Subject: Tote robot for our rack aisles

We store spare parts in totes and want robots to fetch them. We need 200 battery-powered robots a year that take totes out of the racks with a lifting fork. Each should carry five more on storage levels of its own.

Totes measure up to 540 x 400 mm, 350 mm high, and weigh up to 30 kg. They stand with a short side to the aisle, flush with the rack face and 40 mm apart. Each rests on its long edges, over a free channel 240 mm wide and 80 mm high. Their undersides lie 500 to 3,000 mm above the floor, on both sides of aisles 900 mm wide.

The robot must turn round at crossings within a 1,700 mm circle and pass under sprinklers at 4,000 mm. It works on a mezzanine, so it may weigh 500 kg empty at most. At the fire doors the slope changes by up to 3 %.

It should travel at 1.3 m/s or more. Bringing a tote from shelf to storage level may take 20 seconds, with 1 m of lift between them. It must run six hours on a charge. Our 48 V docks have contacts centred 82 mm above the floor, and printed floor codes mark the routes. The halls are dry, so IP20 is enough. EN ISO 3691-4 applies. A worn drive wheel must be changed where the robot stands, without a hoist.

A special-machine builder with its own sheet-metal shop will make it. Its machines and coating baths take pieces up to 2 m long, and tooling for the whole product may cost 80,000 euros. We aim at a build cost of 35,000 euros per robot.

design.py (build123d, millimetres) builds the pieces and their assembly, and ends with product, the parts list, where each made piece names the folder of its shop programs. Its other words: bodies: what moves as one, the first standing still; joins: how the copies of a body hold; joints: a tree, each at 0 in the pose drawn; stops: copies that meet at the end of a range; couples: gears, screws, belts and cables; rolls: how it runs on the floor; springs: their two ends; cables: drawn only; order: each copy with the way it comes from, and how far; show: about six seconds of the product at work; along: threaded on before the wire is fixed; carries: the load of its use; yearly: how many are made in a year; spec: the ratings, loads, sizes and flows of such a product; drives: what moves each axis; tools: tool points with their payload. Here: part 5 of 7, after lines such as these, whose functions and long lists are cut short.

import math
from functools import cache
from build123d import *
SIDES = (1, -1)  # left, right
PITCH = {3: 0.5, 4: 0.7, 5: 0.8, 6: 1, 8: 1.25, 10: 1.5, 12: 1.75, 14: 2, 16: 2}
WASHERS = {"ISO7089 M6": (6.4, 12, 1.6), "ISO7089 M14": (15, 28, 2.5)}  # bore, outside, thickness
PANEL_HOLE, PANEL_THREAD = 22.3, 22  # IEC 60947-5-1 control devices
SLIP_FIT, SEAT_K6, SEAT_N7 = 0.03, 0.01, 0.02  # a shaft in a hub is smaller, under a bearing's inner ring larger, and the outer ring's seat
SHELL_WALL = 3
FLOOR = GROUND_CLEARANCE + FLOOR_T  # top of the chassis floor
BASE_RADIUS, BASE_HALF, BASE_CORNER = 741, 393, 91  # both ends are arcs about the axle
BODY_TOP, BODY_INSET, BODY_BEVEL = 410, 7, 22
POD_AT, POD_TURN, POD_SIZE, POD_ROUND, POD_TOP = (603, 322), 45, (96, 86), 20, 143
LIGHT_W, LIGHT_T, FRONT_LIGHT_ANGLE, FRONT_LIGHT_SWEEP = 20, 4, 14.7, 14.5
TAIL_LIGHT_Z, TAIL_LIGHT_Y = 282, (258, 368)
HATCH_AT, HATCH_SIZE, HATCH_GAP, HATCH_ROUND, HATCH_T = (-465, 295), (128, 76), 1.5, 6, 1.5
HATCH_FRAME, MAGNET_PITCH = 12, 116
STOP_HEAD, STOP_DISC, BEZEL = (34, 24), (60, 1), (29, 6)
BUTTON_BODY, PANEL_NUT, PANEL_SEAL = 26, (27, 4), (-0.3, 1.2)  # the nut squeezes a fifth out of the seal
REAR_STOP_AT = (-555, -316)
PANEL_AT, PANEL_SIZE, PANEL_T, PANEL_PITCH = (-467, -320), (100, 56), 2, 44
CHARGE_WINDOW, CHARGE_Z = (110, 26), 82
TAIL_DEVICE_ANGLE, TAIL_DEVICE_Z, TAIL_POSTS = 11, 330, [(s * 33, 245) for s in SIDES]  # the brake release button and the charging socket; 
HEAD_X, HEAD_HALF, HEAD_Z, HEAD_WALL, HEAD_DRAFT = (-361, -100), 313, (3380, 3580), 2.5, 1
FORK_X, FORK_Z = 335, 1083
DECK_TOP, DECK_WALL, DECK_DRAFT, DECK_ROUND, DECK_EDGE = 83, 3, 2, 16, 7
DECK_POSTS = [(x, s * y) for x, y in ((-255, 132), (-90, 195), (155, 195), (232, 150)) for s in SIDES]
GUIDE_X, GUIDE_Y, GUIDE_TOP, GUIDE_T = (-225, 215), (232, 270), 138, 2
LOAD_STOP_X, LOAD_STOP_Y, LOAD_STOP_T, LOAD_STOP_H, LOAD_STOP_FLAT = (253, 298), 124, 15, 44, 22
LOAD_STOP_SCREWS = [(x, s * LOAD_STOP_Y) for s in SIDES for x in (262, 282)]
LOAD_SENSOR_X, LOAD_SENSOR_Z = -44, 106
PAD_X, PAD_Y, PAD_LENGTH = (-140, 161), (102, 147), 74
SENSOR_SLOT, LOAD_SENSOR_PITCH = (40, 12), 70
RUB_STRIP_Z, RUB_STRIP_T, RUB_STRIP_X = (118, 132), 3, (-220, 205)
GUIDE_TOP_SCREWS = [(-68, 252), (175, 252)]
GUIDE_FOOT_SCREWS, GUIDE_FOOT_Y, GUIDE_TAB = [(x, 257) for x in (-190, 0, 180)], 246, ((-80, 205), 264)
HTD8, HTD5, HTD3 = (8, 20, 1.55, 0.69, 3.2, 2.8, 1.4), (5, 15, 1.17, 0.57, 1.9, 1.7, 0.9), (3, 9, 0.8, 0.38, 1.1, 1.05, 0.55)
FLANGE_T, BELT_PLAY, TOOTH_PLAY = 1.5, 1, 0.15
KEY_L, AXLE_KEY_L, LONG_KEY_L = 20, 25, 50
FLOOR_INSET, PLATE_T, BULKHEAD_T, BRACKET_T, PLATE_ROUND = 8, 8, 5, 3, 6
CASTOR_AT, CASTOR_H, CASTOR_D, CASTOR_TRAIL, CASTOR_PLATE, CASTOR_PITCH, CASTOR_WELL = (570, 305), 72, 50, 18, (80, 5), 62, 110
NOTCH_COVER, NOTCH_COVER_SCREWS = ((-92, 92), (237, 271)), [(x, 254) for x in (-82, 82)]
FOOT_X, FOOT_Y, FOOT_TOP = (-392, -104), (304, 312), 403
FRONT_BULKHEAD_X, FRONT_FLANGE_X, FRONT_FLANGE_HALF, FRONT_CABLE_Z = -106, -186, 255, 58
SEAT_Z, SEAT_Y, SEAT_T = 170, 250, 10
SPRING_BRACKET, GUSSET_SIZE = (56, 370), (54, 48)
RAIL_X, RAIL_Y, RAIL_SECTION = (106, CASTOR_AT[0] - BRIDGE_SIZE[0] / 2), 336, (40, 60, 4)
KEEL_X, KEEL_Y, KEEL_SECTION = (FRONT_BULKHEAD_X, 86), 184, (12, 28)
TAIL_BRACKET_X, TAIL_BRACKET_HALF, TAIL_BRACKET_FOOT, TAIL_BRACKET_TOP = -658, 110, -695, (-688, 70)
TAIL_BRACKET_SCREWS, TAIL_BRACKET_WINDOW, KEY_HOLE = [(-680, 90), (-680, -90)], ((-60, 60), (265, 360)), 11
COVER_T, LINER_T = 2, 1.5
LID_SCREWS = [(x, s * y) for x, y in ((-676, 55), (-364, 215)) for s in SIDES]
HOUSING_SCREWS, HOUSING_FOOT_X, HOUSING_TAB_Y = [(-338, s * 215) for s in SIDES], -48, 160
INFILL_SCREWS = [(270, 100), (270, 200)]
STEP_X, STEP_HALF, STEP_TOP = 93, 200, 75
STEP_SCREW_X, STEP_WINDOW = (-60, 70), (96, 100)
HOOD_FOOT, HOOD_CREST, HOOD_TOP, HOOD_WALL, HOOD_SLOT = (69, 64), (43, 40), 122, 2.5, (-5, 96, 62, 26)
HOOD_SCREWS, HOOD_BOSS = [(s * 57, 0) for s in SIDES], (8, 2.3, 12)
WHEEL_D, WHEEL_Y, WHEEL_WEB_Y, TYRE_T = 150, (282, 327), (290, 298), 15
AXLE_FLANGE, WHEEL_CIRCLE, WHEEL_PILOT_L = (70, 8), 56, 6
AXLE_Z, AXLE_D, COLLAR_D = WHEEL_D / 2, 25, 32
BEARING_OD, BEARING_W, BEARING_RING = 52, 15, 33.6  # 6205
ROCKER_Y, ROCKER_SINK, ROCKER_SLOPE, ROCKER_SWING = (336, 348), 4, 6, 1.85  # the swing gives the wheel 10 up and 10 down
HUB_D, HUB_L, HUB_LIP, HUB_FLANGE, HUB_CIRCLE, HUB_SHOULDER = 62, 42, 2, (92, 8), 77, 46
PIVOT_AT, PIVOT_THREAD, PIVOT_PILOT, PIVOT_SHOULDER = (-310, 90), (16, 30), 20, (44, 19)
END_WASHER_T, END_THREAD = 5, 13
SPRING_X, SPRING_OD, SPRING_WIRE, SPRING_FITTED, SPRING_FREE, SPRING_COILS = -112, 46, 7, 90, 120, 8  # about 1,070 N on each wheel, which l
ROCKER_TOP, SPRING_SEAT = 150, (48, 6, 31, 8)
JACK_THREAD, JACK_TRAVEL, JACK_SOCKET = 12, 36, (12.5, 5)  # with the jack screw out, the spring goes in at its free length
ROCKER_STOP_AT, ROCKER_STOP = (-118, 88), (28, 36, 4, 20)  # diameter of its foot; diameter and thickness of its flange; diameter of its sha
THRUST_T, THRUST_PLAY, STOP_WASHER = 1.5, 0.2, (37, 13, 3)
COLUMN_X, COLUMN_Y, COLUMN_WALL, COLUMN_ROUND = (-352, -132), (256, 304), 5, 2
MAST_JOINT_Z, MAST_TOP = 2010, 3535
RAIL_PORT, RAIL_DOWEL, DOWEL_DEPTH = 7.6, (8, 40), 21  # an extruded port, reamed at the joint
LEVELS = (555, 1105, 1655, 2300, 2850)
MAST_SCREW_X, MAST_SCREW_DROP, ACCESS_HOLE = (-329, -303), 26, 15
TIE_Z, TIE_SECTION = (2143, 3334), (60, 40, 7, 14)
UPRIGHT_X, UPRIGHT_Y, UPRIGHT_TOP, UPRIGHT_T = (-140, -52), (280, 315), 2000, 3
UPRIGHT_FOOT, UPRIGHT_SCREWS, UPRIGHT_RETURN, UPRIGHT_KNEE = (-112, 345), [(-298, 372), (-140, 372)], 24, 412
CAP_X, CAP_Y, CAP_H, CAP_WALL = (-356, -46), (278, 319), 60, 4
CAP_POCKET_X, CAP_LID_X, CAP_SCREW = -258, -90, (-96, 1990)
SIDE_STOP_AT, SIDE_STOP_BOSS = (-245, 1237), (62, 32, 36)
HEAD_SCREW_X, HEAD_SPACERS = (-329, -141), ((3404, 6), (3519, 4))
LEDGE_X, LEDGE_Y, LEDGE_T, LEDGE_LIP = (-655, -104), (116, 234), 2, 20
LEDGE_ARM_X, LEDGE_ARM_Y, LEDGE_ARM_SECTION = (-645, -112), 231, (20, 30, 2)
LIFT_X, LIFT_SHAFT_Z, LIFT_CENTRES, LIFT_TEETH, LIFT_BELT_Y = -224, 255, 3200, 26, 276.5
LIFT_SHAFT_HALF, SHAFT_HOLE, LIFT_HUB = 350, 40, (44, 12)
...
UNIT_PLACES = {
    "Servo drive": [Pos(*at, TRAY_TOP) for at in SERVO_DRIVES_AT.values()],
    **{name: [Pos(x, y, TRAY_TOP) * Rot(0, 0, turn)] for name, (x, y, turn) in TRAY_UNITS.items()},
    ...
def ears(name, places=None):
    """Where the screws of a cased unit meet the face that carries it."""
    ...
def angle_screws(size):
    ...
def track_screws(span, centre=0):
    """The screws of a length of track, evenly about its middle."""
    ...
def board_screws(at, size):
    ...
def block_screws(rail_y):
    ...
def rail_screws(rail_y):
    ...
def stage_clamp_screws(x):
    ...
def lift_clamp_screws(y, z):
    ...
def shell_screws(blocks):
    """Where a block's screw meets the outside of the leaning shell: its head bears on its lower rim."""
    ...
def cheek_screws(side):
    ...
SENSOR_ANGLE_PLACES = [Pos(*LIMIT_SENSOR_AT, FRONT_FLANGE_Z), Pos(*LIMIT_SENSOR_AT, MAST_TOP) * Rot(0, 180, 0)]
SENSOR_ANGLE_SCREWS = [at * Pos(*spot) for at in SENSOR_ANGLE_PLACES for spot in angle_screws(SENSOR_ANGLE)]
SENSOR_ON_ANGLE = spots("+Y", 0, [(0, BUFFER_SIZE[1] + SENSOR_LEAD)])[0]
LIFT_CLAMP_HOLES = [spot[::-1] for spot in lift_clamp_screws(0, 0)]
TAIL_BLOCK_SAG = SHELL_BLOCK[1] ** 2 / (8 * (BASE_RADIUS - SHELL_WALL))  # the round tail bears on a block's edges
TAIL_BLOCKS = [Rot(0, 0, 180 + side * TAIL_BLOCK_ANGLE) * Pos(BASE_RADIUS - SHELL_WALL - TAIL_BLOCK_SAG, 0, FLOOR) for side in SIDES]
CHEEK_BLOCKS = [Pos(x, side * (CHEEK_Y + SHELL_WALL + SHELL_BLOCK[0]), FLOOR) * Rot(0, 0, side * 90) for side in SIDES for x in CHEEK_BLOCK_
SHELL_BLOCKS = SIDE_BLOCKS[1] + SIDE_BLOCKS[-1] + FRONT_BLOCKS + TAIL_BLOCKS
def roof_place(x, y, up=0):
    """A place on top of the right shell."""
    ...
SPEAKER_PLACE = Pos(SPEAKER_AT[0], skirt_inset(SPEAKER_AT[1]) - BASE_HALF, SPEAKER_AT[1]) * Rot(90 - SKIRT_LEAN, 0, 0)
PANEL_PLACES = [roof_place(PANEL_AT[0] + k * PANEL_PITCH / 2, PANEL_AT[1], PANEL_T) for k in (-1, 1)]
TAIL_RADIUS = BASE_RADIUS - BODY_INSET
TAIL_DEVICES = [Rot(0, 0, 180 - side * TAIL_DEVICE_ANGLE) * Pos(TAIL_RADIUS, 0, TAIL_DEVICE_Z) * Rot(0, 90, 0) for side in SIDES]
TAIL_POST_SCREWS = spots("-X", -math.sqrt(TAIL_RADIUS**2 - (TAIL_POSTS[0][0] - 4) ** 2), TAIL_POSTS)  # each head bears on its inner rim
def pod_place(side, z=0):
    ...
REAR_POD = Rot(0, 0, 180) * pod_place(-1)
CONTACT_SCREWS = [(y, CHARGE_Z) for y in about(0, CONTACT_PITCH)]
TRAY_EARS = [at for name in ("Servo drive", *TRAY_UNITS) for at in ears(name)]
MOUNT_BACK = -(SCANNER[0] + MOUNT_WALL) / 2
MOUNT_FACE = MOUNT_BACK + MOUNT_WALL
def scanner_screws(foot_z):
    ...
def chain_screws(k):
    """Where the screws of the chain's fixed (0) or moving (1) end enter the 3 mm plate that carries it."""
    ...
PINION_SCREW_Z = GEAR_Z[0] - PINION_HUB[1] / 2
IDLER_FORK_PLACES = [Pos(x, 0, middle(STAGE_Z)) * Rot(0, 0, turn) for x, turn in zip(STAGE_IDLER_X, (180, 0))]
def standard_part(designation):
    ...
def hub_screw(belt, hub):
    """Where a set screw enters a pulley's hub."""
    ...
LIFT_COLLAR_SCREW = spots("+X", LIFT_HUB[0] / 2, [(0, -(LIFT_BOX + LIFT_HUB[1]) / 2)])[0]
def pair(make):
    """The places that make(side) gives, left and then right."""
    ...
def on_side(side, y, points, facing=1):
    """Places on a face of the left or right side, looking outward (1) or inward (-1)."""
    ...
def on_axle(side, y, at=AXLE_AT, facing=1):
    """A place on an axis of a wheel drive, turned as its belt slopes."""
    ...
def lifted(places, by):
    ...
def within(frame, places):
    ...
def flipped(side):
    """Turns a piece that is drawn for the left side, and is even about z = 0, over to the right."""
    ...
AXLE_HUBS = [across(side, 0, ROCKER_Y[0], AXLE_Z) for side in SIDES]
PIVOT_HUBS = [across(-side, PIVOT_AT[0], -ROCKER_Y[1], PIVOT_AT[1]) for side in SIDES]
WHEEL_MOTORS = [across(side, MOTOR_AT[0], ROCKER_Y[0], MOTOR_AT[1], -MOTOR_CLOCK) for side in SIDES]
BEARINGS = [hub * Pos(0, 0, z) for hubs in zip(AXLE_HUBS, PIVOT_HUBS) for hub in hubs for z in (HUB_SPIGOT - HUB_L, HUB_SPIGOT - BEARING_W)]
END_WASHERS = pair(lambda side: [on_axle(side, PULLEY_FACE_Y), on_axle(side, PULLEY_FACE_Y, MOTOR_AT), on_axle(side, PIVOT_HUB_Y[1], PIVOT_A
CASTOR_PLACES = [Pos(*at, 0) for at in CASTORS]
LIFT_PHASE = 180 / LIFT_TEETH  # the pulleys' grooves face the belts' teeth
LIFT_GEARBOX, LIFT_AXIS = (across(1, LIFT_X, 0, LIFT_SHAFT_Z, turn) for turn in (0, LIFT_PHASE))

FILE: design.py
LIFT_MOTOR = Location(Plane((LIFT_X - LIFT_BOX / 2, 0, LIFT_SHAFT_Z), x_dir=(0, 1, 0), z_dir=(1, 0, 0)))
LIFT_PULLEYS = [across(side, LIFT_X, LIFT_BELT_Y, LIFT_SHAFT_Z, LIFT_PHASE) for side in SIDES]
LIFT_IDLERS = [across(side, LIFT_X, LIFT_BELT_Y, IDLER_AT[1], LIFT_PHASE) for side in SIDES]
SHAFT_UNITS = [across(side, LIFT_X, FOOT_Y[1], LIFT_SHAFT_Z, 90) for side in SIDES]
ROLLER_PLACES = within(CARRIAGE, pair(lambda side: on_side(side, CHEEK_PLATE_Y[1], REAR_ROLLERS) + spots("+X", ROLLER_BLOCK_X[1], [(side * SIDE_ROLLER_Y, z) for z in SIDE_ROLLER_Z])))
ECCENTRIC_PLACES = [CARRIAGE * across(side, x, CHEEK_PLATE_Y[1], z) for side in SIDES for x, z in FRONT_ROLLERS]
ROLLER_BLOCKS = [CARRIAGE * Pos(middle(ROLLER_BLOCK_X), side * ROLLER_SEAT_Y, z) * flipped(side) for side in SIDES for z in SIDE_ROLLER_Z]
TURN_MOTOR = FORK * Pos(*PINION_AT, CARRIAGE_Z[0]) * Rot(0, 0, 180)  # plugs toward its drive
PINION_TURN = Rot(0, 0, PINION_ANGLE + 180 / PINION_TEETH)  # a gap faces the ring gear's tooth
PINION = FORK * Pos(*PINION_AT, 0) * PINION_TURN
REACH_GEARBOX = FORK * across(-1, REACH_PULLEY_X, -MOTOR_ANGLE_Y, REACH_Z)
REACH_MOTOR = FORK * Location(Plane((REACH_PULLEY_X + REACH_SERVO[0] / 2 - REACH_SERVO[1], MOTOR_ANGLE_Y + REACH_SERVO[1] - REACH_SERVO[0] / 2, REACH_Z),
                                    x_dir=(0, 0, -1), z_dir=(-1, 0, 0)))  # plugs toward the stages
REACH_PULLEY = FORK * across(-1, REACH_PULLEY_X, -REACH_BELT_Y, REACH_Z)
REACH_IDLER = FORK * across(1, REACH_IDLER_X, REACH_BELT_Y, REACH_Z)
STAGE_IDLERS = [FORK * across(-1, x, 0, middle(STAGE_Z)) for x in STAGE_IDLER_X]
RAILS = [FORK * Pos(0, side * y, z) * UPSIDE_DOWN for y, z in ((LOWER_RAIL_Y, LOWER_RAIL_Z), (UPPER_RAIL_Y, UPPER_RAIL_Z)) for side in SIDES]
SENSOR_TIP = CHEEK_PLATE_Y[0] - SENSING_GAP - LIMIT_SENSOR_AT[1]
TURN_SENSOR_Z = -LIMIT_POST[1] - SENSING_GAP
SENSOR_SEATS = [*[at * SENSOR_ON_ANGLE for at in SENSOR_ANGLE_PLACES], FORK * Pos(*DOG_AT, BEARING_PLATE_TOP)]
STOP_SEATS = [roof_place(*REAR_STOP_AT), pod_place(1, POD_TOP), across(-1, SIDE_STOP_AT[0], COLUMN_Y[1] + SIDE_STOP_BOSS[1], SIDE_STOP_AT[1])]
HATCH = across(-1, HATCH_AT[0], BASE_HALF - BODY_INSET - SHELL_WALL, HATCH_AT[1])
SCANNERS = [pod_place(-1) * Pos(MOUNT_FACE, 0, SCANNER_Z), REAR_POD * Pos(SCANNER_ANGLE_X, 0, SCANNER_Z)]
SCANNER_ANGLE_PLACE = REAR_POD * Pos(SCANNER_ANGLE_X, 0, BRIDGE_TOP) * Rot(0, 0, -90)
SPRINGS_AT = both_sides([(SPRING_X, middle(ROCKER_Y))])
BOARDS = [Pos(*STOP_BOARD_AT, TRAY_TOP + POST_L), FORK * Pos(*FORK_BOARD_AT, BOTTOM_T + POST_L)]
BOARD_POSTS = [at * Pos(*spot, -POST_L) for at, size in zip(BOARDS, (STOP_BOARD_SIZE, FORK_BOARD_SIZE)) for spot in board_screws((0, 0), size)]
STAGE_BELT_Z = STAGE_RADIUS - HTD3[3]
CLIPS = pair(lambda side: on_side(side, UPRIGHT_Y[1], [HEEL_CLIP_AT])) + on_side(-1, CHEEK_PLATE_Y[0], [(CHEEK_CLIP_X, FORK_Z + CABLE_EXIT[1])], -1)
DUCT_BENDS = [Pos(DUCT_X, side * DUCT_Y, DUCT_LOW_Z) * Rot(0, 0, 90 - side * 90) for side in SIDES] + [Pos(DUCT_X, DUCT_Y, DUCT_TOP_Z) * Rot(0, 180, 0)]
TRACKS = {part: [Pos(0, 0, middle(span)) * flipped(side) for side in SIDES] for part, span in TRACK_SPANS.items()}
IDLER_BLOCK_SEATS = within(FORK * IDLER_BLOCK_PLACE, spots("+Z", IDLER_BLOCK_H[0], IDLER_BLOCK_SCREWS))
NOTCH_COVERS = [Pos(0, 0, DOUBLER_TOP) * Rot(0, 0, 90 - side * 90) for side in SIDES]
NUT_SAG = PANEL_NUT[0] ** 2 / (8 * (TAIL_RADIUS - SHELL_WALL))  # in the round tail a nut bears on its rim

PLACES = {
    # chassis
    "Floor": [HERE],
    "Floor doubler": [HERE],
    "Mast foot": [Pos(0, FOOT_Y[0], 0), Pos(0, -FOOT_Y[1], 0)],
    "Rear bulkhead": [HERE],
    "Front bulkhead": [HERE],
    "Column seat": [Pos(middle(COLUMN_X), side * (SEAT_Y + FOOT_Y[0]) / 2, SEAT_Z) for side in SIDES],
    "Gearbox stand": [HERE],
    "Spring bracket": [Pos(SPRING_X, side * middle(ROCKER_Y), SPRING_BRACKET_Z) * Rot(0, 0, 90 - side * 90) for side in SIDES],
    "Spring gusset": [Pos(SPRING_X - SPRING_BRACKET[0] / 2 + PLATE_T, side * FOOT_Y[1], SPRING_BRACKET_Z + PLATE_T) * Rot(0, 0, 90 - side * 90) for side in SIDES],
    "Castor bridge": [at * Rot(0, 0, 0 if at.position.X > 0 else 180) for at in CASTOR_PLACES],
    "Side rail": [Pos(0, side * RAIL_Y, FLOOR + RAIL_SECTION[1] / 2) for side in SIDES],

    "Conduit": [Pos(0, side * CONDUIT_Y, 0) for side in SIDES],
    "Keel": [Pos(0, side * KEEL_Y, 0) for side in SIDES],
    "Castor plate": CASTOR_PLACES,
    "Castor fork": CASTOR_PLACES,
    "Castor wheels": [at * across(1, -CASTOR_TRAIL, 0, CASTOR_D / 2) for at in CASTOR_PLACES],
    "Castor screw": [spot for at in CASTORS for spot in spots("-Z", CASTOR_H - CASTOR_PLATE[1], grid(at, CASTOR_PITCH, CASTOR_PITCH))],
    # wheel drives
    "Pivot pin": pair(lambda side: on_side(side, FOOT_Y[1], [PIVOT_AT])),
    "Pivot nut": pair(lambda side: on_side(side, FOOT_Y[0], [PIVOT_AT], -1)),
    "Left rocker": [HERE],
    "Right rocker": [HERE],
    "Hub": [hub for hubs in zip(AXLE_HUBS, PIVOT_HUBS) for hub in hubs],
    "Axle hub screw": pair(lambda side: on_side(side, ROCKER_Y[1] - ROCKER_SINK, ring(AXLE_AT, HUB_CIRCLE, 4, 45))),
    "Pivot hub screw": pair(lambda side: on_side(side, ROCKER_Y[0], ring(PIVOT_AT, HUB_CIRCLE, 4, 45), -1)),
    "Bearing inner ring": BEARINGS,
    "Bearing outer ring": BEARINGS,
    "Bearing spacer": lifted(BEARINGS[::2], BEARING_W),
    "Axle": [on_axle(side, HUB_Y[0]) for side in SIDES],
    "Axle key": [on_axle(side, HUB_Y[0]) * key_place(AXLE_D, AXLE_END - AXLE_KEY_L / 2) for side in SIDES],
    "Drive wheel": [on_axle(side, WHEEL_Y[0]) for side in SIDES],
    "Wheel screw": [on_axle(side, WHEEL_WEB_Y[0]) * spot for side in SIDES for spot in spots("-Z", 0, ring((0, 0), WHEEL_CIRCLE, 6))],
    "Wheel pulley": [on_axle(side, WHEEL_BELT_Y) for side in SIDES],
    "Motor pulley": [on_axle(side, WHEEL_BELT_Y, MOTOR_AT) for side in SIDES],
    "Wheel belt": [across(1, 0, side * WHEEL_BELT_Y, AXLE_Z, ROCKER_SLOPE) for side in SIDES],
    "End washer": END_WASHERS,
    "End screw": lifted(END_WASHERS, END_WASHER_T),
    "Wheel gearbox": WHEEL_MOTORS,
    "Wheel motor": WHEEL_MOTORS,
    "Wheel brake and encoder": WHEEL_MOTORS,
    "Wheel output": [on_axle(side, ROCKER_Y[0], MOTOR_AT) for side in SIDES],
    "Wheel motor screw": pair(lambda side: on_side(side, ROCKER_Y[1] - ROCKER_SINK, MOTOR_SCREWS)),
    "Seat stud": spots("+Z", ROCKER_TOP + 12, SPRINGS_AT),
    "Spring seat": spots("+Z", ROCKER_TOP, SPRINGS_AT),
    "Rocker spring": spots("+Z", SPRING_Z, SPRINGS_AT),
    "Spring cap": spots("-Z", SPRING_CAP_Z, SPRINGS_AT),
    "Spring screw": spots("+Z", SPRING_CAP_Z - JACK_SOCKET[1] + 70, SPRINGS_AT),
    "Spring nut": spots("+Z", SPRING_BRACKET_Z + PLATE_T, SPRINGS_AT),
    "Rocker stop": pair(lambda side: on_side(side, FOOT_Y[1], [ROCKER_STOP_AT])),
    "Thrust washer": pair(lambda side: on_side(side, STOP_FLANGE_Y, [ROCKER_STOP_AT]) + on_side(side, STOP_END_Y - THRUST_T, [ROCKER_STOP_AT])),
    "Stop washer": pair(lambda side: on_side(side, STOP_END_Y, [ROCKER_STOP_AT])),
    "Rocker stop screw": pair(lambda side: on_side(side, STOP_END_Y + STOP_WASHER[2], [ROCKER_STOP_AT])),
    # mast
    "Left lower column": [HERE],
    "Right lower column": [HERE],
    "Left upper column": [HERE],
    "Right upper column": [HERE],
    "Column core": [Pos(CORE_X, side * y, z) for side in SIDES for y, z in CORES],
    "Holding screw": pair(lambda side: on_side(side, COLUMN_Y[1], HOLDING_SCREWS)),
    "Rail dowel": spots("+Z", MAST_JOINT_Z - DOWEL_DEPTH, both_sides([PORT_AT])),
    **{f"{part} track {kind}": places for part, places in TRACKS.items() for kind in ("strip", "angle")},
    **{f"{part} track screw": [at * spot for at in places for spot in spots("+X", TRACK_X[1], track_screws(TRACK_SPANS[part]))] for part, places in TRACKS.items()},
    "Foot screw": pair(lambda side: on_side(side, FOOT_Y[1], FOOT_SCREWS)),
    "Core screw": pair(lambda side: on_side(side, COLUMN_Y[0], CORE_SCREWS, -1)),
    "Cross tie": [Pos(middle(MAST_SCREW_X), 0, z) for z in TIE_Z],
    "Tie screw": pair(lambda side: on_side(side, BOX_Y, TIE_SCREWS)),
    "Head plate": [HERE],
    "Head plate screw": spots("+Z", MAST_TOP + PLATE_T, both_sides([(CORE_X, INNER_CORE_Y)])),
    "Head cover": [HERE],
    "Long spacer": pair(lambda side: on_side(side, COLUMN_Y[1], [(x, HEAD_SPACERS[0][0]) for x in HEAD_SCREW_X])),
    "Short spacer": pair(lambda side: on_side(side, COLUMN_Y[1], [(x, HEAD_SPACERS[1][0]) for x in HEAD_SCREW_X])),
    **{name: pair(lambda side: on_side(side, HEAD_HALF - (z - HEAD_Z[0] - 4) * tan(HEAD_DRAFT), [(x, z) for x in HEAD_SCREW_X]))
       for name, (z, _) in zip(("Low head screw", "High head screw"), HEAD_SPACERS)},
    "Left upright": [HERE],
    "Right upright": [HERE],
    "Upright screw": pair(lambda side: on_side(side, UPRIGHT_Y[1], UPRIGHT_SCREWS)),
    "Brace nut": pair(lambda side: on_side(side, UPRIGHT_Y[1] - UPRIGHT_T, [CAP_SCREW], -1)),
    "Left cap": [HERE],
    "Right cap": [HERE],
    "Cap screw": pair(lambda side: on_side(side, CAP_Y[1] - 8, CAP_SCREWS)),
    "Brace screw": pair(lambda side: on_side(side, CAP_Y[1], [CAP_SCREW])),
    "Stop boss": [across(-1, SIDE_STOP_AT[0], COLUMN_Y[1], SIDE_STOP_AT[1])],
    "Boss screw": on_side(-1, WEB_Y, SIDE_STOP_SCREWS, -1),
    "Left ledge": [Pos(0, 0, z) for z in LEVELS],
    "Right ledge": [Pos(0, 0, z) for z in LEVELS],
    "Ledge arm": [Pos(0, side * (LEDGE_ARM_Y - LEDGE_ARM_SECTION[0] / 2), z - LEDGE_T - LEDGE_ARM_SECTION[1] / 2) for side in SIDES for z in LEVELS],
    "Ledge block": [Pos(middle(MAST_SCREW_X), side * (LEDGE_ARM_Y + COLUMN_Y[0]) / 2, z - MAST_SCREW_DROP) for side in SIDES for z in LEVELS],
    "Ledge screw": pair(lambda side: on_side(side, BOX_Y, LEDGE_SCREWS)),
    # lift
    "Lift gearbox": [LIFT_GEARBOX],
    "Lift motor": [LIFT_MOTOR],
    "Lift brake and encoder": [LIFT_MOTOR],
    "Lift output": [LIFT_AXIS],
    "Gearbox screw": spots("+Y", STAND_Y[1], ring(LIFT_AT, LIFT_BOX_CIRCLE, 4, 45)),
    "Lift shaft": [LIFT_AXIS],
    "Lift key": [LIFT_AXIS * key_place(AXLE_D, side * LIFT_BELT_Y) for side in SIDES],
    "Gearbox key": [LIFT_AXIS * key_place(AXLE_D, 0)],
    "Lift pulley": LIFT_PULLEYS,
    "Lift set screw": lifted([at * hub_screw(HTD8, LIFT_HUB) for at in LIFT_PULLEYS] + [LIFT_AXIS * LIFT_COLLAR_SCREW], (AXLE_D - SLIP_FIT - LIFT_HUB[0]) / 2 + 10),
    "Shaft unit housing": SHAFT_UNITS,
    "Shaft unit outer ring": SHAFT_UNITS,
    "Shaft unit inner ring": SHAFT_UNITS,
    "Unit washer": pair(lambda side: on_side(side, FOOT_Y[1] + UNIT_G, UNIT_SCREWS)),
    "Unit bolt": pair(lambda side: on_side(side, FOOT_Y[1] + UNIT_G + WASHERS["ISO7089 M14"][2], UNIT_SCREWS)),
    "Nut plate": [Pos(0, WEB_Y - NUT_PLATE_T, 0), Pos(0, -WEB_Y, 0)],
    "Idler yoke": [Pos(LIFT_X, side * LIFT_BELT_Y, IDLER_AT[1]) for side in SIDES],
    "Lift idler": LIFT_IDLERS,
    "Lift idler sleeve": LIFT_IDLERS,
    "Lift idler pin": lifted(LIFT_IDLERS, -18),
    "Tension screw": spots("+Z", MAST_TOP + PLATE_T, both_sides(TENSION_SCREWS)),
    "Lock nut": spots("+Z", IDLER_AT[1] + YOKE_SIZE[2] - YOKE_FOOT, both_sides(TENSION_SCREWS)),
    "Lift belt": [across(1, LIFT_X, side * LIFT_BELT_Y, LIFT_SHAFT_Z, 90) for side in SIDES],
    "Lift buffer": spots("+Z", FRONT_FLANGE_Z, both_sides([BUFFER_AT])) + spots("-Z", MAST_TOP, both_sides([BUFFER_AT])),
    "Buffer nut": spots("-Z", FRONT_FLANGE_Z - BULKHEAD_T, both_sides([BUFFER_AT])) + spots("+Z", MAST_TOP + PLATE_T, both_sides([BUFFER_AT])),
    "Nip guard": [Pos(LIFT_X, 0, 0) * Rot(0, 0, 90 - side * 90) for side in SIDES],
    "Guard screw": pair(lambda side: on_side(side, WEB_Y - COVER_T, GUARD_SCREWS, -1)),
    "Sensor angle": SENSOR_ANGLE_PLACES,
    "Sensor angle screw": lifted(SENSOR_ANGLE_SCREWS, SENSOR_ANGLE[4]),
    "Proximity sensor": [at * Pos(0, 0, tip) for at, tip in zip(SENSOR_SEATS, (SENSOR_TIP, SENSOR_TIP, TURN_SENSOR_Z - BEARING_PLATE_TOP))],
    "Sensor nut": [nut for at, t in zip(SENSOR_SEATS, (SENSOR_ANGLE[4], SENSOR_ANGLE[4], PLATE_T + SLEW_RECESS)) for nut in (at, at * Pos(0, 0, -t) * UPSIDE_DOWN)],
    # carriage
    "Left carriage cheek": [CARRIAGE],
    "Right carriage cheek": [CARRIAGE],
    "Cross tube": [CARRIAGE * Pos(x, 0, CARRIAGE_Z[0] + CROSS_TUBE_SECTION[1] / 2) for x in CROSS_TUBE_X],
    "Bearing plate": [FORK],
    "Cable cover": [CARRIAGE],
    "Cable lug": [CARRIAGE],
    "Carriage cover": [CARRIAGE],
    "Carriage cover screw": within(CARRIAGE, spots("+Z", ARM_TOP + COVER_T, CARRIAGE_COVER_SCREWS)),
    "Roller block": ROLLER_BLOCKS,
    "Roller shim": ROLLER_BLOCKS,
    "Roller block screw": within(CARRIAGE, pair(lambda side: on_side(side, CHEEK_PLATE_Y[0], ROLLER_BLOCK_SCREWS, -1))),
    "Roller stud": ROLLER_PLACES,
    "Roller": ROLLER_PLACES,
    "Eccentric stud": ECCENTRIC_PLACES,
    "Eccentric roller": ECCENTRIC_PLACES,
    "Clamp block": [CARRIAGE * Pos(LIFT_CLAMP_X + LIFT_CLAMP_T / 2, side * CHEEK_PLATE_Y[1], LIFT_CLAMP_Z) * flipped(side) for side in SIDES],
    "Clamp block screw": within(CARRIAGE, pair(lambda side: on_side(side, CHEEK_PLATE_Y[0], CLAMP_BLOCK_SCREWS, -1))),
    "Lift clamp": [CARRIAGE * Pos(LIFT_X + LIFT_RADIUS - HTD8[3], side * LIFT_BELT_Y, LIFT_CLAMP_Z) * Rot(0, 90, 0) for side in SIDES],
    "Lift clamp screw": within(CARRIAGE, pair(lambda side: spots("+X", LIFT_CLAMP_X + LIFT_CLAMP_T, lift_clamp_screws(side * LIFT_BELT_Y, LIFT_CLAMP_Z)))),
    # fork turn
    "Slewing outer ring": [FORK * Pos(0, 0, SLEW_Z)],
    "Slewing inner ring": [FORK * Pos(0, 0, SLEW_Z)],
    "Slewing screw": within(FORK, spots("+Z", SLEW_Z + SLEW_H - SLEW_SINK[1], SLEW_FIXINGS)),
    "Turn gearbox": [TURN_MOTOR],
    "Turn motor": [TURN_MOTOR],
    "Turn brake and encoder": [TURN_MOTOR],
    "Turn output": [FORK * Pos(*PINION_AT, CARRIAGE_Z[0]) * PINION_TURN],
    "Turn motor screw": within(FORK, spots("+Z", BEARING_PLATE_TOP, ring(PINION_AT, TURN_SERVO[5], 4, 45))),
    "Pinion": [PINION],
    "Pinion set screw": within(PINION, spots("+X", (TURN_SERVO[7] - SLIP_FIT) / 2 + 10, [(0, PINION_SCREW_Z)])),
    "Ring gear": [FORK],
    "Gear screw": within(FORK, spots("+Z", BOTTOM_T, GEAR_SCREWS)),
    "Limit post": within(FORK, spots("+Z", BEARING_PLATE_TOP, LIMIT_POSTS) + spots("-Z", 0, [DOG_AT])),
    "Post screw": within(FORK, spots("-Z", CARRIAGE_Z[0], LIMIT_POSTS) + spots("+Z", BOTTOM_T, [DOG_AT])),
    # fork
    "Bottom plate": [FORK],
    "Saddle": [FORK],
    "Saddle bearer": [FORK * Pos(0, side * BEARER_Y, 0) for side in SIDES],
    "Bearer screw": within(FORK, spots("+Z", BEARER_TOP, BEARER_SCREWS)),
    "Saddle screw": within(FORK, spots("+Z", SADDLE_TOP - SEAT_DEPTH, SADDLE_SCREWS)),
    "Slide rail": RAILS,
    "Slide block": [rail * Pos(x, 0, 0) for rail in RAILS for x in BLOCK_X],
    "Lower block screw": within(FORK, spots("-Z", BEARER_TOP + BLOCK_SINK, block_screws(LOWER_RAIL_Y))),
    "Upper block screw": within(FORK, spots("-Z", STAGE_Z[0] + BLOCK_SINK, block_screws(UPPER_RAIL_Y))),
    "Lower rail screw": within(FORK, spots("+Z", STAGE_Z[1] - RAIL_SINKS[0], rail_screws(LOWER_RAIL_Y))),
    "Upper rail screw": within(FORK, spots("+Z", PLATE_Z[1] - RAIL_SINKS[1], rail_screws(UPPER_RAIL_Y))),
    "Middle stage": [FORK],
    "Lifting plate": [FORK],
    "Grip strip": [FORK * Pos(middle(PLATE_X), side * GRIP_STRIP_Y, PLATE_Z[1]) for side in SIDES],
    "Idler fork": within(FORK, IDLER_FORK_PLACES),
    "Idler fork screw": [FORK * at * spot for at in IDLER_FORK_PLACES for spot in spots("+X", IDLER_FORK[2] - IDLER_FORK[1], [(y, 0) for y in about(0, IDLER_FORK[6])])],
    "Stage idler": STAGE_IDLERS,
    "Stage idler sleeve": STAGE_IDLERS,
    "Stage idler screw": [FORK * at * spots("+Y", IDLER_FORK[4] / 2, [(0, 0)])[0] for at in IDLER_FORK_PLACES],
    "Belt shim": within(FORK, IDLER_FORK_PLACES),
    "Stage belt": STAGE_IDLERS[:1],
    "Stage clamp": [FORK * Pos(x, 0, middle(STAGE_Z) + side * STAGE_BELT_Z) * flipped(side) for side, x in zip(SIDES, STAGE_CLAMP_X)],
    "Stage packer": [FORK * Pos(STAGE_CLAMP_X[1], 0, SADDLE_TOP)],
    "Plate dog": [FORK * Pos(STAGE_CLAMP_X[0], 0, PLATE_Z[0])],
    "Plate stop": within(FORK, PLATE_STOP_PLACES),
    "Plate stop screw": [FORK * at * Pos(*spot, PLATE_STOP[2]) for at in PLATE_STOP_PLACES for spot in PLATE_STOP_SCREWS],
    "Plate buffer": [FORK * at * PLATE_BUFFER_SEAT for at in PLATE_STOP_PLACES],
    "Plate clamp screw": within(FORK, spots("+Z", PLATE_Z[1], stage_clamp_screws(STAGE_CLAMP_X[0]))),
    "Anchor screw": within(FORK, spots("-Z", BEARER_TOP + BLOCK_SINK, stage_clamp_screws(STAGE_CLAMP_X[1]))),
    "Reach clamp": [FORK * Pos(REACH_CLAMP_X, REACH_BELT_Y, REACH_Z + REACH_RADIUS - HTD5[3])],
    "Reach packer": [FORK * Pos(REACH_CLAMP_X, REACH_BELT_Y, STAGE_Z[0] - REACH_PACKER_T)],
    "Reach clamp screw": within(FORK, spots("+Z", STAGE_Z[1], REACH_CLAMP_SCREWS)),
    "Stop lug": [FORK * Pos(middle(STOP_LUG[0]), STOP_LUG[1], STAGE_Z[0])],
    "Lug screw": within(FORK, spots("+Z", STAGE_Z[1], LUG_SCREWS)),
    "Motor angle": [FORK * MOTOR_ANGLE_PLACE],
    "Small angle": within(FORK, SMALL_ANGLE_PLACES),
    "Angle screw": [FORK * at * Pos(*spot, size[4]) for at, size in ((MOTOR_ANGLE_PLACE, MOTOR_ANGLE), *[(at, SMALL_ANGLE) for at in SMALL_ANGLE_PLACES]) for spot in angle_screws(size)],
    "Reach gearbox": [REACH_GEARBOX],
    "Reach motor": [REACH_MOTOR],
    "Reach brake and encoder": [REACH_MOTOR],
    "Reach output": [REACH_GEARBOX],
    "Reach motor screw": within(FORK, spots("-Y", MOTOR_ANGLE_Y - MOTOR_ANGLE[4], ring((REACH_PULLEY_X, REACH_Z), REACH_SERVO[5], 4, 45))),
    "Reach pulley": [REACH_PULLEY],
    "Reach set screw": [REACH_PULLEY * hub_screw(HTD5, REACH_HUB) * Pos(0, 0, (REACH_SERVO[7] - SLIP_FIT - REACH_HUB[0]) / 2 + 6)],
    "Reach idler": [REACH_IDLER],
    "Reach idler sleeve": [REACH_IDLER],
    "Reach idler screw": lifted([REACH_IDLER], pulley_width(HTD5) / 2 + BELT_PLAY),
    "Idler block": [FORK * IDLER_BLOCK_PLACE],
    "Idler block washer": IDLER_BLOCK_SEATS,
    "Idler block screw": lifted(IDLER_BLOCK_SEATS, WASHERS["ISO7089 M6"][2]),
    "Jack block": [FORK * JACK_BLOCK_PLACE],
    "Jack block screw": within(FORK * JACK_BLOCK_PLACE, spots("+Z", JACK_BLOCK[2], JACK_BLOCK_SCREWS)),
    "Belt jack screw": within(FORK * IDLER_BLOCK_PLACE, spots("-X", IDLER_BLOCK_X[0] - BELT_JACK_L, BELT_JACKS)),
    "Belt jack nut": within(FORK * JACK_BLOCK_PLACE, spots("-X", -JACK_BLOCK[0] / 2, BELT_JACKS)),
    "Cable bridge": [FORK * Pos(0, 0, BOTTOM_T)],
    "Cable bridge screw": within(FORK, spots("+Z", BOTTOM_T + CABLE_BRIDGE[3], CABLE_BRIDGE_SCREWS)),
    "Reach belt": [REACH_PULLEY],
    "Stage buffer": [FORK * at * spots("+Y", 0, [(0, REACH_Z - BOTTOM_T)])[0] for at in SMALL_ANGLE_PLACES],
    "Deck post": within(FORK, spots("+Z", BOTTOM_T, DECK_POSTS)),
    "Fork deck": [FORK],
    "Deck screw": within(FORK, spots("+Z", DECK_TOP, DECK_POSTS)),
    "Load stop": [FORK * Pos(0, side * LOAD_STOP_Y, DECK_TOP) for side in SIDES],
    "Load stop screw": within(FORK, spots("-Z", DECK_TOP - DECK_WALL, LOAD_STOP_SCREWS)),
    "Rest pad": [FORK * Pos(x, 0, DECK_TOP) * Rot(0, 0, 90 - side * 90) for side in SIDES for x in PAD_X],
    "Left side panel": [FORK],
    "Right side panel": [FORK],
    "Panel screw": within(FORK, spots("-Z", -GUIDE_T, both_sides(GUIDE_FOOT_SCREWS))),
    "Left guide": [FORK],
    "Right guide": [FORK],
    "Clinch nut": within(FORK, spots("-Z", GUIDE_TOP - 2 * GUIDE_T, both_sides(GUIDE_TOP_SCREWS))),
    "Guide screw": within(FORK, spots("+Z", GUIDE_TOP, both_sides(GUIDE_TOP_SCREWS))),
    "Rub strip": [FORK * Pos(0, 0, middle(RUB_STRIP_Z)) * flipped(side) for side in SIDES],
    "Load sensor": [FORK * Pos(LOAD_SENSOR_X, side * (GUIDE_Y[0] + GUIDE_T), LOAD_SENSOR_Z) * flipped(side) for side in SIDES],
    "Load sensor screw": within(FORK, pair(lambda side: on_side(side, GUIDE_Y[0], [(x, LOAD_SENSOR_Z) for x in about(LOAD_SENSOR_X, LOAD_SENSOR_PITCH)], -1))),
    # electrics
    "Battery": [Pos(BATTERY_X, 0, FLOOR)],
    "Battery screw": spots("+Z", FLOOR + EAR_T, both_sides([BATTERY_SCREW])),
    "Tray": [HERE],
    "Contact bracket": [HERE],
    "Slit plate": [Pos(0, 0, SLIT_EDGES[0] - BRACKET_T), Pos(0, 0, SLIT_EDGES[1])],
    "Slit wall": [HERE],
    "Tail bracket": [HERE],
    "Tail post": spots("-X", TAIL_BRACKET_X, TAIL_POSTS),

    "Floor screw": spots("+Z", FLOOR + TRAY_T, TRAY_SCREWS + TAIL_BRACKET_SCREWS),
    **UNIT_PLACES,
    "Tray screw": lifted(TRAY_EARS, EAR_T),
    "Unit screw": lifted([at for name in ("Brake resistor", "Isolator", "Small drive", "Fork camera", "Fork sensor", "Home switch") for at in ears(name)], EAR_T),
    "Release unit screw": lifted(ears("Release unit"), EAR_T),
    "Distributor screw": lifted(ears("Distributor"), EAR_T),
    "Stop board": BOARDS[:1],
    "Fork board": BOARDS[1:],
    "Board post": BOARD_POSTS,
    "Board screw": lifted(BOARD_POSTS, POST_L + BOARD_T),
    "Scanner": SCANNERS,
    "Charging contacts": [Pos(TAIL_BRACKET_X, 0, CHARGE_Z) * Rot(0, 0, 180)],
    "Tail device screw": spots("+X", TAIL_BRACKET_X + TRAY_T, CONTACT_SCREWS) + within(REAR_POD, spots("-X", SCANNER_ANGLE_X - SCANNER_ANGLE[4], scanner_screws(SCANNER_Z))),
    "Scanner angle": [SCANNER_ANGLE_PLACE],
    "Scanner angle screw": within(SCANNER_ANGLE_PLACE, spots("+Z", SCANNER_ANGLE[4], angle_screws(SCANNER_ANGLE))),
    "Scanner mount": [pod_place(-1)],
    "Scanner screw": within(pod_place(-1), spots("-X", MOUNT_BACK, scanner_screws(SCANNER_Z))),
    "Mount screw": within(pod_place(-1), spots("+Z", BRIDGE_TOP + MOUNT_FOOT[1], both_sides([MOUNT_SCREWS]))),
    "Floor camera": [Pos(0, 0, HOOD_TOP - HOOD_WALL)],
    "Camera screw": spots("+Z", HOOD_TOP, [(x, 0) for x in about(0, FLOOR_CAMERA[2])]),
    "Bulkhead grommet": spots("+X", FRONT_BULKHEAD_X, [(0, FRONT_CABLE_Z)]),
    "Energy chain": [HERE],
    "Chain end": CHAIN_ENDS[:1],
    "Moving chain end": CHAIN_ENDS[1:],
    "Chain screw": chain_screws(0) + chain_screws(1),
    "Cable clip": [at * Rot(0, 0, 90) for at in CLIPS],
    **{name: [Pos(DUCT_X, side * DUCT_Y, z) for side, z in feet] for name, feet in DUCT_FEET.items()},
    "Duct bend": DUCT_BENDS,
    "Feed clip band": within(FORK, FEED_CLIPS),
    "Feed clip liner": within(FORK, FEED_CLIPS),
    "Feed clip screw": lifted(within(FORK, FEED_CLIP_HOLES), 2 * P_T + P_PLAY),
    "Stop disc": STOP_SEATS,
    "Stop button": lifted(STOP_SEATS, STOP_DISC[1]),
    "Key switch": PANEL_PLACES[:1],
    "Start button": PANEL_PLACES[1:],
    "Speaker": [SPEAKER_PLACE],
    "Panel seal": TAIL_DEVICES,
    "Release button": lifted(TAIL_DEVICES[:1], PANEL_SEAL[1]),
    "Charging socket": lifted(TAIL_DEVICES[1:], PANEL_SEAL[1]),
    "Panel nut": lifted([*STOP_SEATS, *lifted(PANEL_PLACES, -PANEL_T), SPEAKER_PLACE, *lifted(TAIL_DEVICES, -NUT_SAG)], -SHELL_WALL - PANEL_NUT[1]),
    # shells and covers
    "Left shell": [HERE],
    "Right shell": [HERE],
    "Tail shell": [HERE],
    "Tail post screw": TAIL_POST_SCREWS,
    "Tail skirt": [HERE],
    "Front shell": [HERE],
    "Left cheek": [HERE],
    "Right cheek": [HERE],
    "Shell block": SHELL_BLOCKS + CHEEK_BLOCKS,
    "Shell screw": shell_screws(SHELL_BLOCKS[:-2]) + lifted(shell_screws(TAIL_BLOCKS), TAIL_BLOCK_SAG) + pair(cheek_screws),
    "Bumper": [HERE, Rot(0, 0, 180)],
    "Front light": [Rot(0, 0, side * FRONT_LIGHT_ANGLE) for side in SIDES],
    "Tail light": [Pos(0, 0, TAIL_LIGHT_Z) * Rot(0, 0, 180) * flipped(-side) for side in SIDES],
    "Hatch frame": [HATCH],
    "Hatch magnet": [HATCH * Pos(x, 0, 0) for x in about(0, MAGNET_PITCH)],
    "Hatch": lifted([HATCH], SHELL_WALL - HATCH_T),
    "Control panel": [roof_place(*PANEL_AT)],
    "Lid": [HERE],
    "Housing": [HERE],
    "Infill": [Pos(FRONT_BULKHEAD_X + COVER_T / 2, 0, 0) * Rot(0, 0, 90 - side * 90) for side in SIDES],
    "Step": [HERE],
    "Notch cover": NOTCH_COVERS,
    "Notch cover screw": [at * Pos(*spot, COVER_T) for at in NOTCH_COVERS for spot in NOTCH_COVER_SCREWS],
    "Camera hood": [Pos(0, 0, STEP_TOP)],
    "Hood screw": spots("-Z", STEP_TOP - COVER_T, HOOD_SCREWS),
    "Deck liner": [HERE],
    "Lid screw": spots("+Z", BODY_TOP + COVER_T, LID_SCREWS[2:] + HOUSING_SCREWS),
    "Tail lid screw": spots("+Z", BODY_TOP + COVER_T, LID_SCREWS[:2]),
    "Infill screw": spots("+X", FRONT_BULKHEAD_X + COVER_T, [(side * y, z) for side in SIDES for y, z in INFILL_SCREWS]),
    "Step screw": [Pos(x, side * KEEL_Y, z) for x, z in zip(STEP_SCREW_X, (STEP_TOP + COVER_T, STEP_TOP)) for side in SIDES],
}

STANDARD = {
    "Castor screw": "ISO4762 M6x12", "Pivot nut": "ISO7040 M16", "Axle hub screw": "ISO4762 M6x16", "Pivot hub screw": "ISO4762 M6x20", "End screw": "ISO10642 M6x16",
    "Wheel motor screw": "ISO4762 M6x20", "Seat stud": "ROD M6x24", "Spring screw": "ISO4017 M12x70", "Spring nut": "ISO4032 M12", "Rocker stop screw": "ISO4762 M12x50", "Wheel screw": "ISO4762 M6x16",
    "Foot screw": "ISO4762 M8x30", "Core screw": "ISO4762 M8x20", "Tie screw": "ISO4762 M8x25", "Head plate screw": "ISO4762 M8x25", "Low head screw": "ISO7380 M3x12", "High head screw": "ISO7380 M3x10",
    "Holding screw": "ISO10642 M5x20", "Rail dowel": f"ISO2338 {RAIL_DOWEL[0]}x{RAIL_DOWEL[1]}", "Guard screw": "ISO7380 M5x12", "Chain screw": "ISO10642 M3x6",
    "Upright screw": "ISO7380 M6x10", "Cap screw": "ISO4762 M8x30", "Brace nut": "CLINCH M4", "Brace screw": "ISO7380 M4x10", "Boss screw": "ISO7380 M4x12", "Ledge screw": "ISO4762 M8x25",
    "Gearbox screw": "ISO4762 M8x20", "Lift set screw": "ISO4026 M6x10", "Unit bolt": "ISO4017 M14x40", "Unit washer": "ISO7089 M14", "Buffer nut": "ISO7040 M8",
    "Lift idler pin": "ISO2338 12x36", "Tension screw": "ISO4762 M8x45", "Lock nut": "ISO4032 M8", "Sensor nut": "ISO4035 M12x1", "Sensor angle screw": "ISO7380 M5x12",
    "Carriage cover screw": "ISO7380 M3x6", "Roller block screw": "ISO10642 M6x25", "Clamp block screw": "ISO10642 M8x25", "Lift clamp screw": "ISO7380 M5x25",
    "Slewing screw": "ISO4762 M5x25", "Turn motor screw": "ISO4762 M5x20", "Pinion set screw": "ISO4026 M5x10", "Gear screw": "ISO10642 M5x50", "Post screw": "ISO4762 M8x20",
    "Saddle screw": "ISO4762 M6x50", "Bearer screw": "ISO4762 M6x45", "Lower block screw": "ISO4762 M3x8", "Upper block screw": "ISO4762 M3x10", "Lower rail screw": "ISO4762 M4x12", "Upper rail screw": "ISO7380 M4x10",
    "Idler fork screw": "ISO4762 M4x16", "Stage idler screw": "ISO7380 M5x25", "Plate clamp screw": "ISO10642 M3x16", "Anchor screw": "ISO4762 M3x14", "Reach clamp screw": "ISO10642 M3x25",
    "Lug screw": "ISO10642 M4x20", "Angle screw": "ISO7380 M6x12", "Reach motor screw": "ISO7380 M5x12", "Reach set screw": "ISO4026 M4x6", "Reach idler screw": "ISO4762 M6x30",
    "Deck screw": "ISO7380 M4x10", "Load stop screw": "ISO7380 M4x12", "Panel screw": "ISO7380 M4x10", "Clinch nut": "CLINCH M4", "Guide screw": "ISO7380 M4x8",
    "Load sensor screw": "ISO7380 M3x8", "Battery screw": "ISO4762 M6x12", "Floor screw": "ISO4762 M5x12", "Tray screw": "ISO4762 M4x8", "Unit screw": "ISO4762 M4x10",
    "Distributor screw": "ISO4762 M4x10",
    "Board screw": "ISO7380 M3x6", "Tail device screw": "ISO7380 M4x10", "Scanner screw": "ISO7380 M4x16", "Mount screw": "ISO4762 M5x16", "Camera screw": "ISO7380 M3x8",
    "Shell screw": "ISO7380 M4x12", "Tail lid screw": "ISO7380 M4x10", "Scanner angle screw": "ISO4762 M5x10", "Hatch magnet": "MAGNET 8x1.5", "Hood screw": "TAPPING 2.9x9.5",
    "Lid screw": "ISO7380 M4x8", "Infill screw": "ISO7380 M5x8", "Step screw": "ISO7380 M5x10", "Notch cover screw": "ISO7380 M5x10", "Tail post screw": "ISO7380 M4x10",
    "Lower track screw": "ISO10642 M4x20", "Upper track screw": "ISO10642 M4x20", "Plate stop screw": "ISO10642 M4x16", "Release unit screw": "ISO4762 M4x10",
    "Idler block screw": "ISO4762 M6x20", "Idler block washer": "ISO7089 M6", "Jack block screw": "ISO10642 M5x20", "Belt jack screw": f"ISO4026 M6x{BELT_JACK_L}", "Belt jack nut": "ISO4032 M6",
    "Cable bridge screw": "ISO7380 M4x8", "Feed clip screw": "ISO7380 M5x8",
}


def placed(name, piece=None):
    return [at * (piece or standard_part(STANDARD[name])) for at in PLACES[name]]


# ---------------------------------------------------------------- the product


def copies(*names):
    return [f"{name}-{k + 1}" for name in names for k in range(len(PLACES[name]))]


def some(name, *numbers):
    return [f"{name}-{k}" for k in numbers]


def share(k, count, *names):
    """The copies of the k-th of count like sets, from 0."""
    return [copy for name in names for copy in copies(name)[k * len(PLACES[name]) // count:(k + 1) * len(PLACES[name]) // count]]


def of_side(side, *names):
    return share(SIDES.index(side), 2, *names)


def place_of(copy):
    name, number = copy.rsplit("-", 1)
    return PLACES[name][int(number) - 1]


def triple(vector):
    return [round(v, 4) + 0.0 for v in vector]


def own_axis(copy):
    return triple(place_of(copy).z_axis.direction)


HAND = {1: "left", -1: "right"}
STEEL, ALUMINIUM, SHEET_ALUMINIUM, EXTRUDED = "mild steel S235", "aluminium 6061-T6", "aluminium 5052-H32", "aluminium 6063-T6"
DARK, WHITE, BLACK, PALE = "#343635 paint", "#eeeeee plastic", "#1e1e1e plastic", "#dcdcdf plastic"

MADE = [  # material, finish, pieces
    (STEEL, DARK, ["Floor", "Floor doubler", "Shell block", "Mast foot", "Rear bulkhead", "Front bulkhead", "Column seat", "Gearbox stand", "Spring bracket", "Spring gusset", "Castor bridge", "Side rail", "Keel",
                   "Conduit", "Contact bracket", "Slit plate", "Slit wall", "Tail bracket", "Notch cover",
                   "Head plate", "Left ledge", "Right ledge", "Ledge arm", "Ledge block", "Left carriage cheek", "Right carriage cheek", "Cross tube", "Bearing plate",
                   "Cable cover", "Cable lug", "Carriage cover", "Lid", "Housing", "Infill", "Step"]),
    (STEEL, "#eeeeee paint", ["Left upright", "Right upright", "Hatch"]),
    (STEEL, "zinc steel", ["Left rocker", "Right rocker", "Tray", "Cable bridge", "Bottom plate", "Saddle bearer", "Motor angle", "Small angle", "Sensor angle", "Scanner angle", "Nip guard", "Nut plate"]),
    ("stainless steel 304", "bright steel", ["Belt shim", "Roller shim"]),
    (STEEL, "blackened steel", ["Roller block", "Clamp block", "Middle stage", "Stop lug", "Plate stop", "Jack block"]),
    ("steel C45", "blackened steel", ["Pivot pin", "Axle", "Hub", "Lift shaft", "Ring gear", "Pinion"]),
    ("free-cutting steel 11SMnPb30", "blackened steel", ["Bearing spacer", "End washer", "Spring seat", "Spring cap", "Rocker stop", "Limit post"]),
    ("spring steel", "blackened steel", ["Rocker spring"]),
    ("steel C45", "#30343a steel", ["Lower track strip", "Upper track strip", "Lower track angle", "Upper track angle"]),
    (EXTRUDED, "#343635 anodised aluminium", ["Cross tie"]),
    (ALUMINIUM, "#343635 anodised aluminium", ["Left lower column", "Right lower column", "Left upper column", "Right upper column", "Left cap", "Right cap", "Stop boss", "Lifting plate"]),
    (ALUMINIUM, "aluminium", ["Column core", "Idler yoke", "Saddle", "Idler fork", "Stage packer", "Reach packer", "Plate dog", "Idler block"]),
    (SHEET_ALUMINIUM, "#eeeeee paint", ["Left side panel", "Right side panel", "Left guide", "Right guide"]),
    ("ABS", WHITE, ["Left shell", "Right shell", "Tail shell", "Tail skirt", "Front shell", "Left cheek", "Right cheek", "Hatch frame"]),
    ("PETG", WHITE, ["Scanner mount"]),
    ("ABS", PALE, ["Fork deck"]),
    ("ABS", "#2a2b2a plastic", ["Head cover", "Deck liner", "Control panel", "Rest pad"]),
    ("PA12", "#2a2b2a plastic", ["Camera hood"]),
    ("acetal (POM)", BLACK, ["Load stop"]),
    ("FR4", "green", ["Stop board", "Fork board"]),
]


def thread(male, d, start, end, pitch=None):
    return {"male": male, "d": d, "pitch": pitch or PITCH[d], "from": triple(start), "to": triple(end)}


def tapped(places, m, depth):
    return [thread(False, m, at.position, (at * Pos(0, 0, -depth)).position) for at in places]


def stud(d, start, end, pitch=None):
    return [thread(True, d, (0, 0, start), (0, 0, end), pitch)]


def bought(what, material, finish, grams, threads=(), **more):
    return {"bought": what, "material": material, "finish": finish, "grams": grams, **({"threads": list(threads)} if threads else {}), **more}


def gearmotor(axis, what, servo, grams):
    """The four parts of one bought servo gearmotor."""
    if servo is LIFT_SERVO:
        face, centre = tapped(spots("+Z", LIFT_BOX / 2, ring((0, 0), LIFT_BOX_CIRCLE, 4, 45)), 8, 16), tapped([LIFT_COLLAR_SCREW], 6, 9.5)
    else:
        face, centre = tapped(spots("+Z", 0, ring((0, 0), servo[5], 4, 45)), servo[6], 2 * servo[6] + 2), tapped([Pos(0, 0, servo[8])], servo[6], 14)
    return {f"{axis} gearbox": bought(what, "aluminium", "aluminium", grams[0], face), f"{axis} motor": bought(what, "steel", "black paint", grams[1]),
            f"{axis} brake and encoder": bought(what, "steel", "black paint", grams[2]), f"{axis} output": bought(what, "steel", "bright steel", grams[3], centre)}


def belt(what, grams):
    return bought(f"timing belt {what}", "rubber", "black rubber", grams, flexible=True)


CASTOR = "low twin-wheel swivel castor, 50 mm polyurethane wheels, 250 kg"
SHAFT_UNIT = "oval flanged bearing unit UCFL205, shaft 25, bolts 99 apart"
TRACK_ROLLER = "track roller 35 x 16 with a short stud M12 x 12 and a sealed needle bearing"
ECCENTRIC_ROLLER = "track roller 35 x 16 on an eccentric bush of 1 mm throw, which its short screw M12 x 12 clamps"
CHAIN = "energy chain 15 x 16.5, inside 10.5 x 10, bend radius 28, 1570 long, with two end links and tie combs"
SLEWING_RING = "crossed roller bearing 80 x 165 x 22, bolted, sealed"
GUIDEWAY = "miniature profile rail size 12, 590 long, tapped M4 from below, with two long blocks"
LIFT_IDLER, STAGE_IDLER, REACH_IDLER_UNIT = (f"toothed idler pulley {size}, with ball bearings" for size in ("HTD 8M, 26 teeth, bore 12", "HTD 3M, 26 teeth, bore 5", "HTD 5M, 20 teeth, bore 6"))
FEED_CLIP = "P-clip 8 mm, band 12 wide, rubber-lined steel, M5"
PANEL_STUD = stud(PANEL_THREAD, 0, -BUTTON_BODY / 2, 1)

BOUGHT = {
    "Castor plate": bought(CASTOR, "steel", "zinc steel", 350), "Castor fork": bought(CASTOR, "steel", "zinc steel", 250), "Castor wheels": bought(CASTOR, "polyurethane", "grey plastic", 150),
    "Bearing inner ring": {"bought": "BEARING 6205"}, "Bearing outer ring": {"bought": "BEARING 6205"},
    "Axle key": bought("parallel key DIN6885 AB 8 x 7 x 25, steel C45", "steel C45", "bright steel", 11),
    "Thrust washer": bought("thrust washer 20 x 36 x 1.5, steel-backed PTFE composite", "steel", "bright steel", 8),
    "Stop washer": bought("large washer ISO7093 M12, 37 x 3, zinc steel", "steel", "zinc steel", 22),
    "Lift key": bought("parallel key DIN6885 A 8 x 7 x 20, steel C45", "steel C45", "bright steel", 8),
    "Gearbox key": bought("parallel key DIN6885 A 8 x 7 x 50, steel C45", "steel C45", "bright steel", 21),
    "Drive wheel": bought("drive wheel 150 x 45, antistatic polyurethane tyre (under 1 megohm) on a steel flange centre, pilot 25, six holes on a circle of 56, 400 kg", "steel", "#b8452b plastic", 2000),
    "Wheel pulley": bought("timing pulley HTD 8M, 36 teeth, 20 mm belt, bore 25 with keyway", "steel", "blackened steel", 1080),
    "Motor pulley": bought("timing pulley HTD 8M, 24 teeth, 20 mm belt, bore 20 with keyway", "steel", "blackened steel", 450),
    "Lift pulley": bought("timing pulley HTD 8M, 26 teeth, 20 mm belt, bore 25 with keyway", "steel", "blackened steel", 610, tapped([hub_screw(HTD8, LIFT_HUB)], 6, 9.5)),
    "Reach pulley": bought("timing pulley HTD 5M, 20 teeth, 15 mm belt, bore 14 with keyway", "aluminium", "aluminium", 38, tapped([hub_screw(HTD5, REACH_HUB)], 4, 6)),
    "Wheel belt": belt("HTD 8M, 20 wide, aramid cords, endless, 608 long, 76 teeth", 68), "Reach belt": belt("HTD 5M, 15 wide, endless, 1040 long, 208 teeth", 53),
    # These two are cut from the roll, and their ends meet in a clamp; they are drawn as closed loops
    "Lift belt": belt("HTD 8M, 20 wide, steel cords, 6608 long, 826 teeth", 900), "Stage belt": belt("HTD 3M, 9 wide, steel cords, 1206 long, 402 teeth", 27),
    "Lift idler": bought(LIFT_IDLER, "steel", "blackened steel", 520), "Lift idler sleeve": bought(LIFT_IDLER, "steel", "bright steel", 65),
    "Stage idler": bought(STAGE_IDLER, "aluminium", "aluminium", 15), "Stage idler sleeve": bought(STAGE_IDLER, "steel", "bright steel", 6),
    "Reach idler": bought(REACH_IDLER_UNIT, "aluminium", "aluminium", 36), "Reach idler sleeve": bought(REACH_IDLER_UNIT, "steel", "bright steel", 14),
    "Lift clamp": bought("toothed belt clamping plate HTD 8M, 20 mm belt, 14 teeth", "aluminium", "aluminium", 86, tapped(spots("+Z", 0, LIFT_CLAMP_HOLES), 5, LIFT_CLAMP_SIZE[2])),
    "Stage clamp": bought("toothed belt clamping plate HTD 3M, 9 mm belt", "steel", "zinc steel", 28, tapped(spots("+Z", 0, stage_clamp_screws(0)), 3, STAGE_CLAMP_SIZE[2])),
    "Reach clamp": bought("toothed belt clamping plate HTD 5M, 15 mm belt", "aluminium", "aluminium", 18, tapped(spots("+Z", 0, grid((0, 0), *REACH_CLAMP_PITCH)), 3, REACH_CLAMP_SIZE[2])),
    **gearmotor("Wheel", "servo gearmotor 48 V 750 W 3000 rpm, planetary 10:1, with brake and safety-rated sin/cos encoder", WHEEL_SERVO, (1900, 2400, 800, 250)),
    **gearmotor("Lift", "servo gearmotor 48 V 1000 W 3000 rpm, right-angle 20:1, hollow shaft 25, with brake and safety-rated multi-turn sin/cos encoder", LIFT_SERVO, (5200, 3200, 800, 880)),
    **gearmotor("Turn", "servo gearmotor 48 V 200 W 3000 rpm, planetary 25:1, with brake and absolute encoder", TURN_SERVO, (1000, 900, 450, 120)),
    **gearmotor("Reach", "servo gearmotor 48 V 200 W 3000 rpm, right-angle planetary 10:1, with brake and encoder", REACH_SERVO, (1400, 900, 450, 110)),
    "Shaft unit housing": bought(SHAFT_UNIT, "cast iron", "green paint", 430),
    "Shaft unit outer ring": bought(SHAFT_UNIT, "bearing steel 100Cr6 with rubber seals", "bright steel", 105),
    "Shaft unit inner ring": bought(SHAFT_UNIT, "bearing steel 100Cr6", "bright steel", 86),
    "Roller stud": bought(TRACK_ROLLER, "bearing steel 100Cr6", "bright steel", 55, stud(ROLLER_THREAD, 0, -length(CHEEK_PLATE_Y))),
    "Roller": bought(TRACK_ROLLER, "bearing steel 100Cr6", "blackened steel", 85),
    "Eccentric stud": bought(ECCENTRIC_ROLLER, "bearing steel 100Cr6", "bright steel", 55, [thread(True, ROLLER_THREAD, (0, ROLLER_THROW, 0), (0, ROLLER_THROW, -length(CHEEK_PLATE_Y)))]),
    "Eccentric roller": bought(ECCENTRIC_ROLLER, "bearing steel 100Cr6", "blackened steel", 85),
    "Slewing outer ring": bought(SLEWING_RING, "bearing steel 100Cr6", "bright steel", 1500),
    "Slewing inner ring": bought(SLEWING_RING, "bearing steel 100Cr6", "bright steel", 1100, tapped(spots("+Z", SLEW_H, GEAR_SCREWS), 5, SLEW_H)),
    "Slide rail": bought(GUIDEWAY, "stainless steel 420", "bright steel", 385, tapped(spots("-Z", 0, [(x, 0) for x in RAIL_HOLE_X]), 4, SLIDE_RAIL[1])),
    "Slide block": bought(GUIDEWAY, "stainless steel 420", "bright steel", 54, tapped(spots("+Z", SLIDE_H, grid((0, 0), *SLIDE_HOLES)), 3, BLOCK_THREAD)),
    "Lift buffer": bought("rubber buffer 30 x 30, stud M8 x 20", "rubber", "black rubber", 39, stud(8, 0, -BUFFER_SIZE[3])),
    "Stage buffer": bought("polyurethane buffer 20 x 15, 90 Shore A, stud M6 x 18", "rubber", "black rubber", 13, stud(6, 0, -STAGE_BUFFER[3])),
    "Plate buffer": bought("rubber buffer 8 x 13, stud M3 x 6", "rubber", "black rubber", 1.5, stud(3, 0, -PLATE_BUFFER[3])),
    "Long spacer": bought("round spacer M3 x 6, bore 3.2, outside 6, aluminium", "aluminium", "aluminium", 0.3),
    "Short spacer": bought("round spacer M3 x 4, bore 3.2, outside 6, aluminium", "aluminium", "aluminium", 0.2),
    **dict.fromkeys(("Deck post", "Tail post"), bought("male-female hexagon standoff M4 x 72 + 8, 7 across flats, steel", "steel", "zinc steel", 24, stud(4, 0, -8) + tapped([Pos(0, 0, DECK_POST_H)], 4, 8))),
    "Board post": bought("male-female hexagon standoff M3 x 10 + 6, 5.5 across flats, brass", "brass", "brass", 2.23, stud(POST_M, -1.5 * POST_PITCH, -POST_STUD) + tapped([Pos(0, 0, POST_L)], POST_M, POST_DEPTH)),
    "Bulkhead grommet": bought("push-in rubber grommet for a 20 mm hole, bore 15, 5 mm panel", "rubber", "black rubber", 2.3, flexible=True),
    "Energy chain": bought(CHAIN, "PA6", BLACK, 200, flexible=True),
    **{name: bought(CHAIN, "PA6-GF30", BLACK, 7, tapped(spots("+X", CHAIN_END[1], screws), 3, CHAIN_END[1] - CHAIN_ROOM[0] / 2)) for name, screws in zip(("Chain end", "Moving chain end"), CHAIN_SCREWS)},
    "Cable clip": bought("self-adhesive tie mount 28 x 28 with a cable tie 4.8 wide", "PA6", BLACK, 2.5),
    **{name: bought(f"self-adhesive cable duct 12 x 16 with its snap-on lid, cut to {run}", "PVC", BLACK, round(0.073 * run)) for name, run in DUCT_LENGTHS.items()},
    "Duct bend": bought("self-adhesive inside bend for a cable duct 12 x 16, with its snap-on lid", "PVC", BLACK, 8),
    "Feed clip band": bought(FEED_CLIP, "zinc steel", "zinc steel", 4.9), "Feed clip liner": bought(FEED_CLIP, "rubber", "black rubber", 0.9, flexible=True),
    "Rub strip": bought("self-adhesive PVC rubbing strip 14 x 3, cut to length", "PVC", BLACK, 25),
    "Grip strip": bought("self-adhesive anti-slip rubber strip 12 x 1, cut to length", "rubber NBR", "black rubber", 9),
    "Bumper": bought("rubber safety edge 20 x 9 with contact strip, 24 V, cut to length", "rubber EPDM", "black rubber", 374),
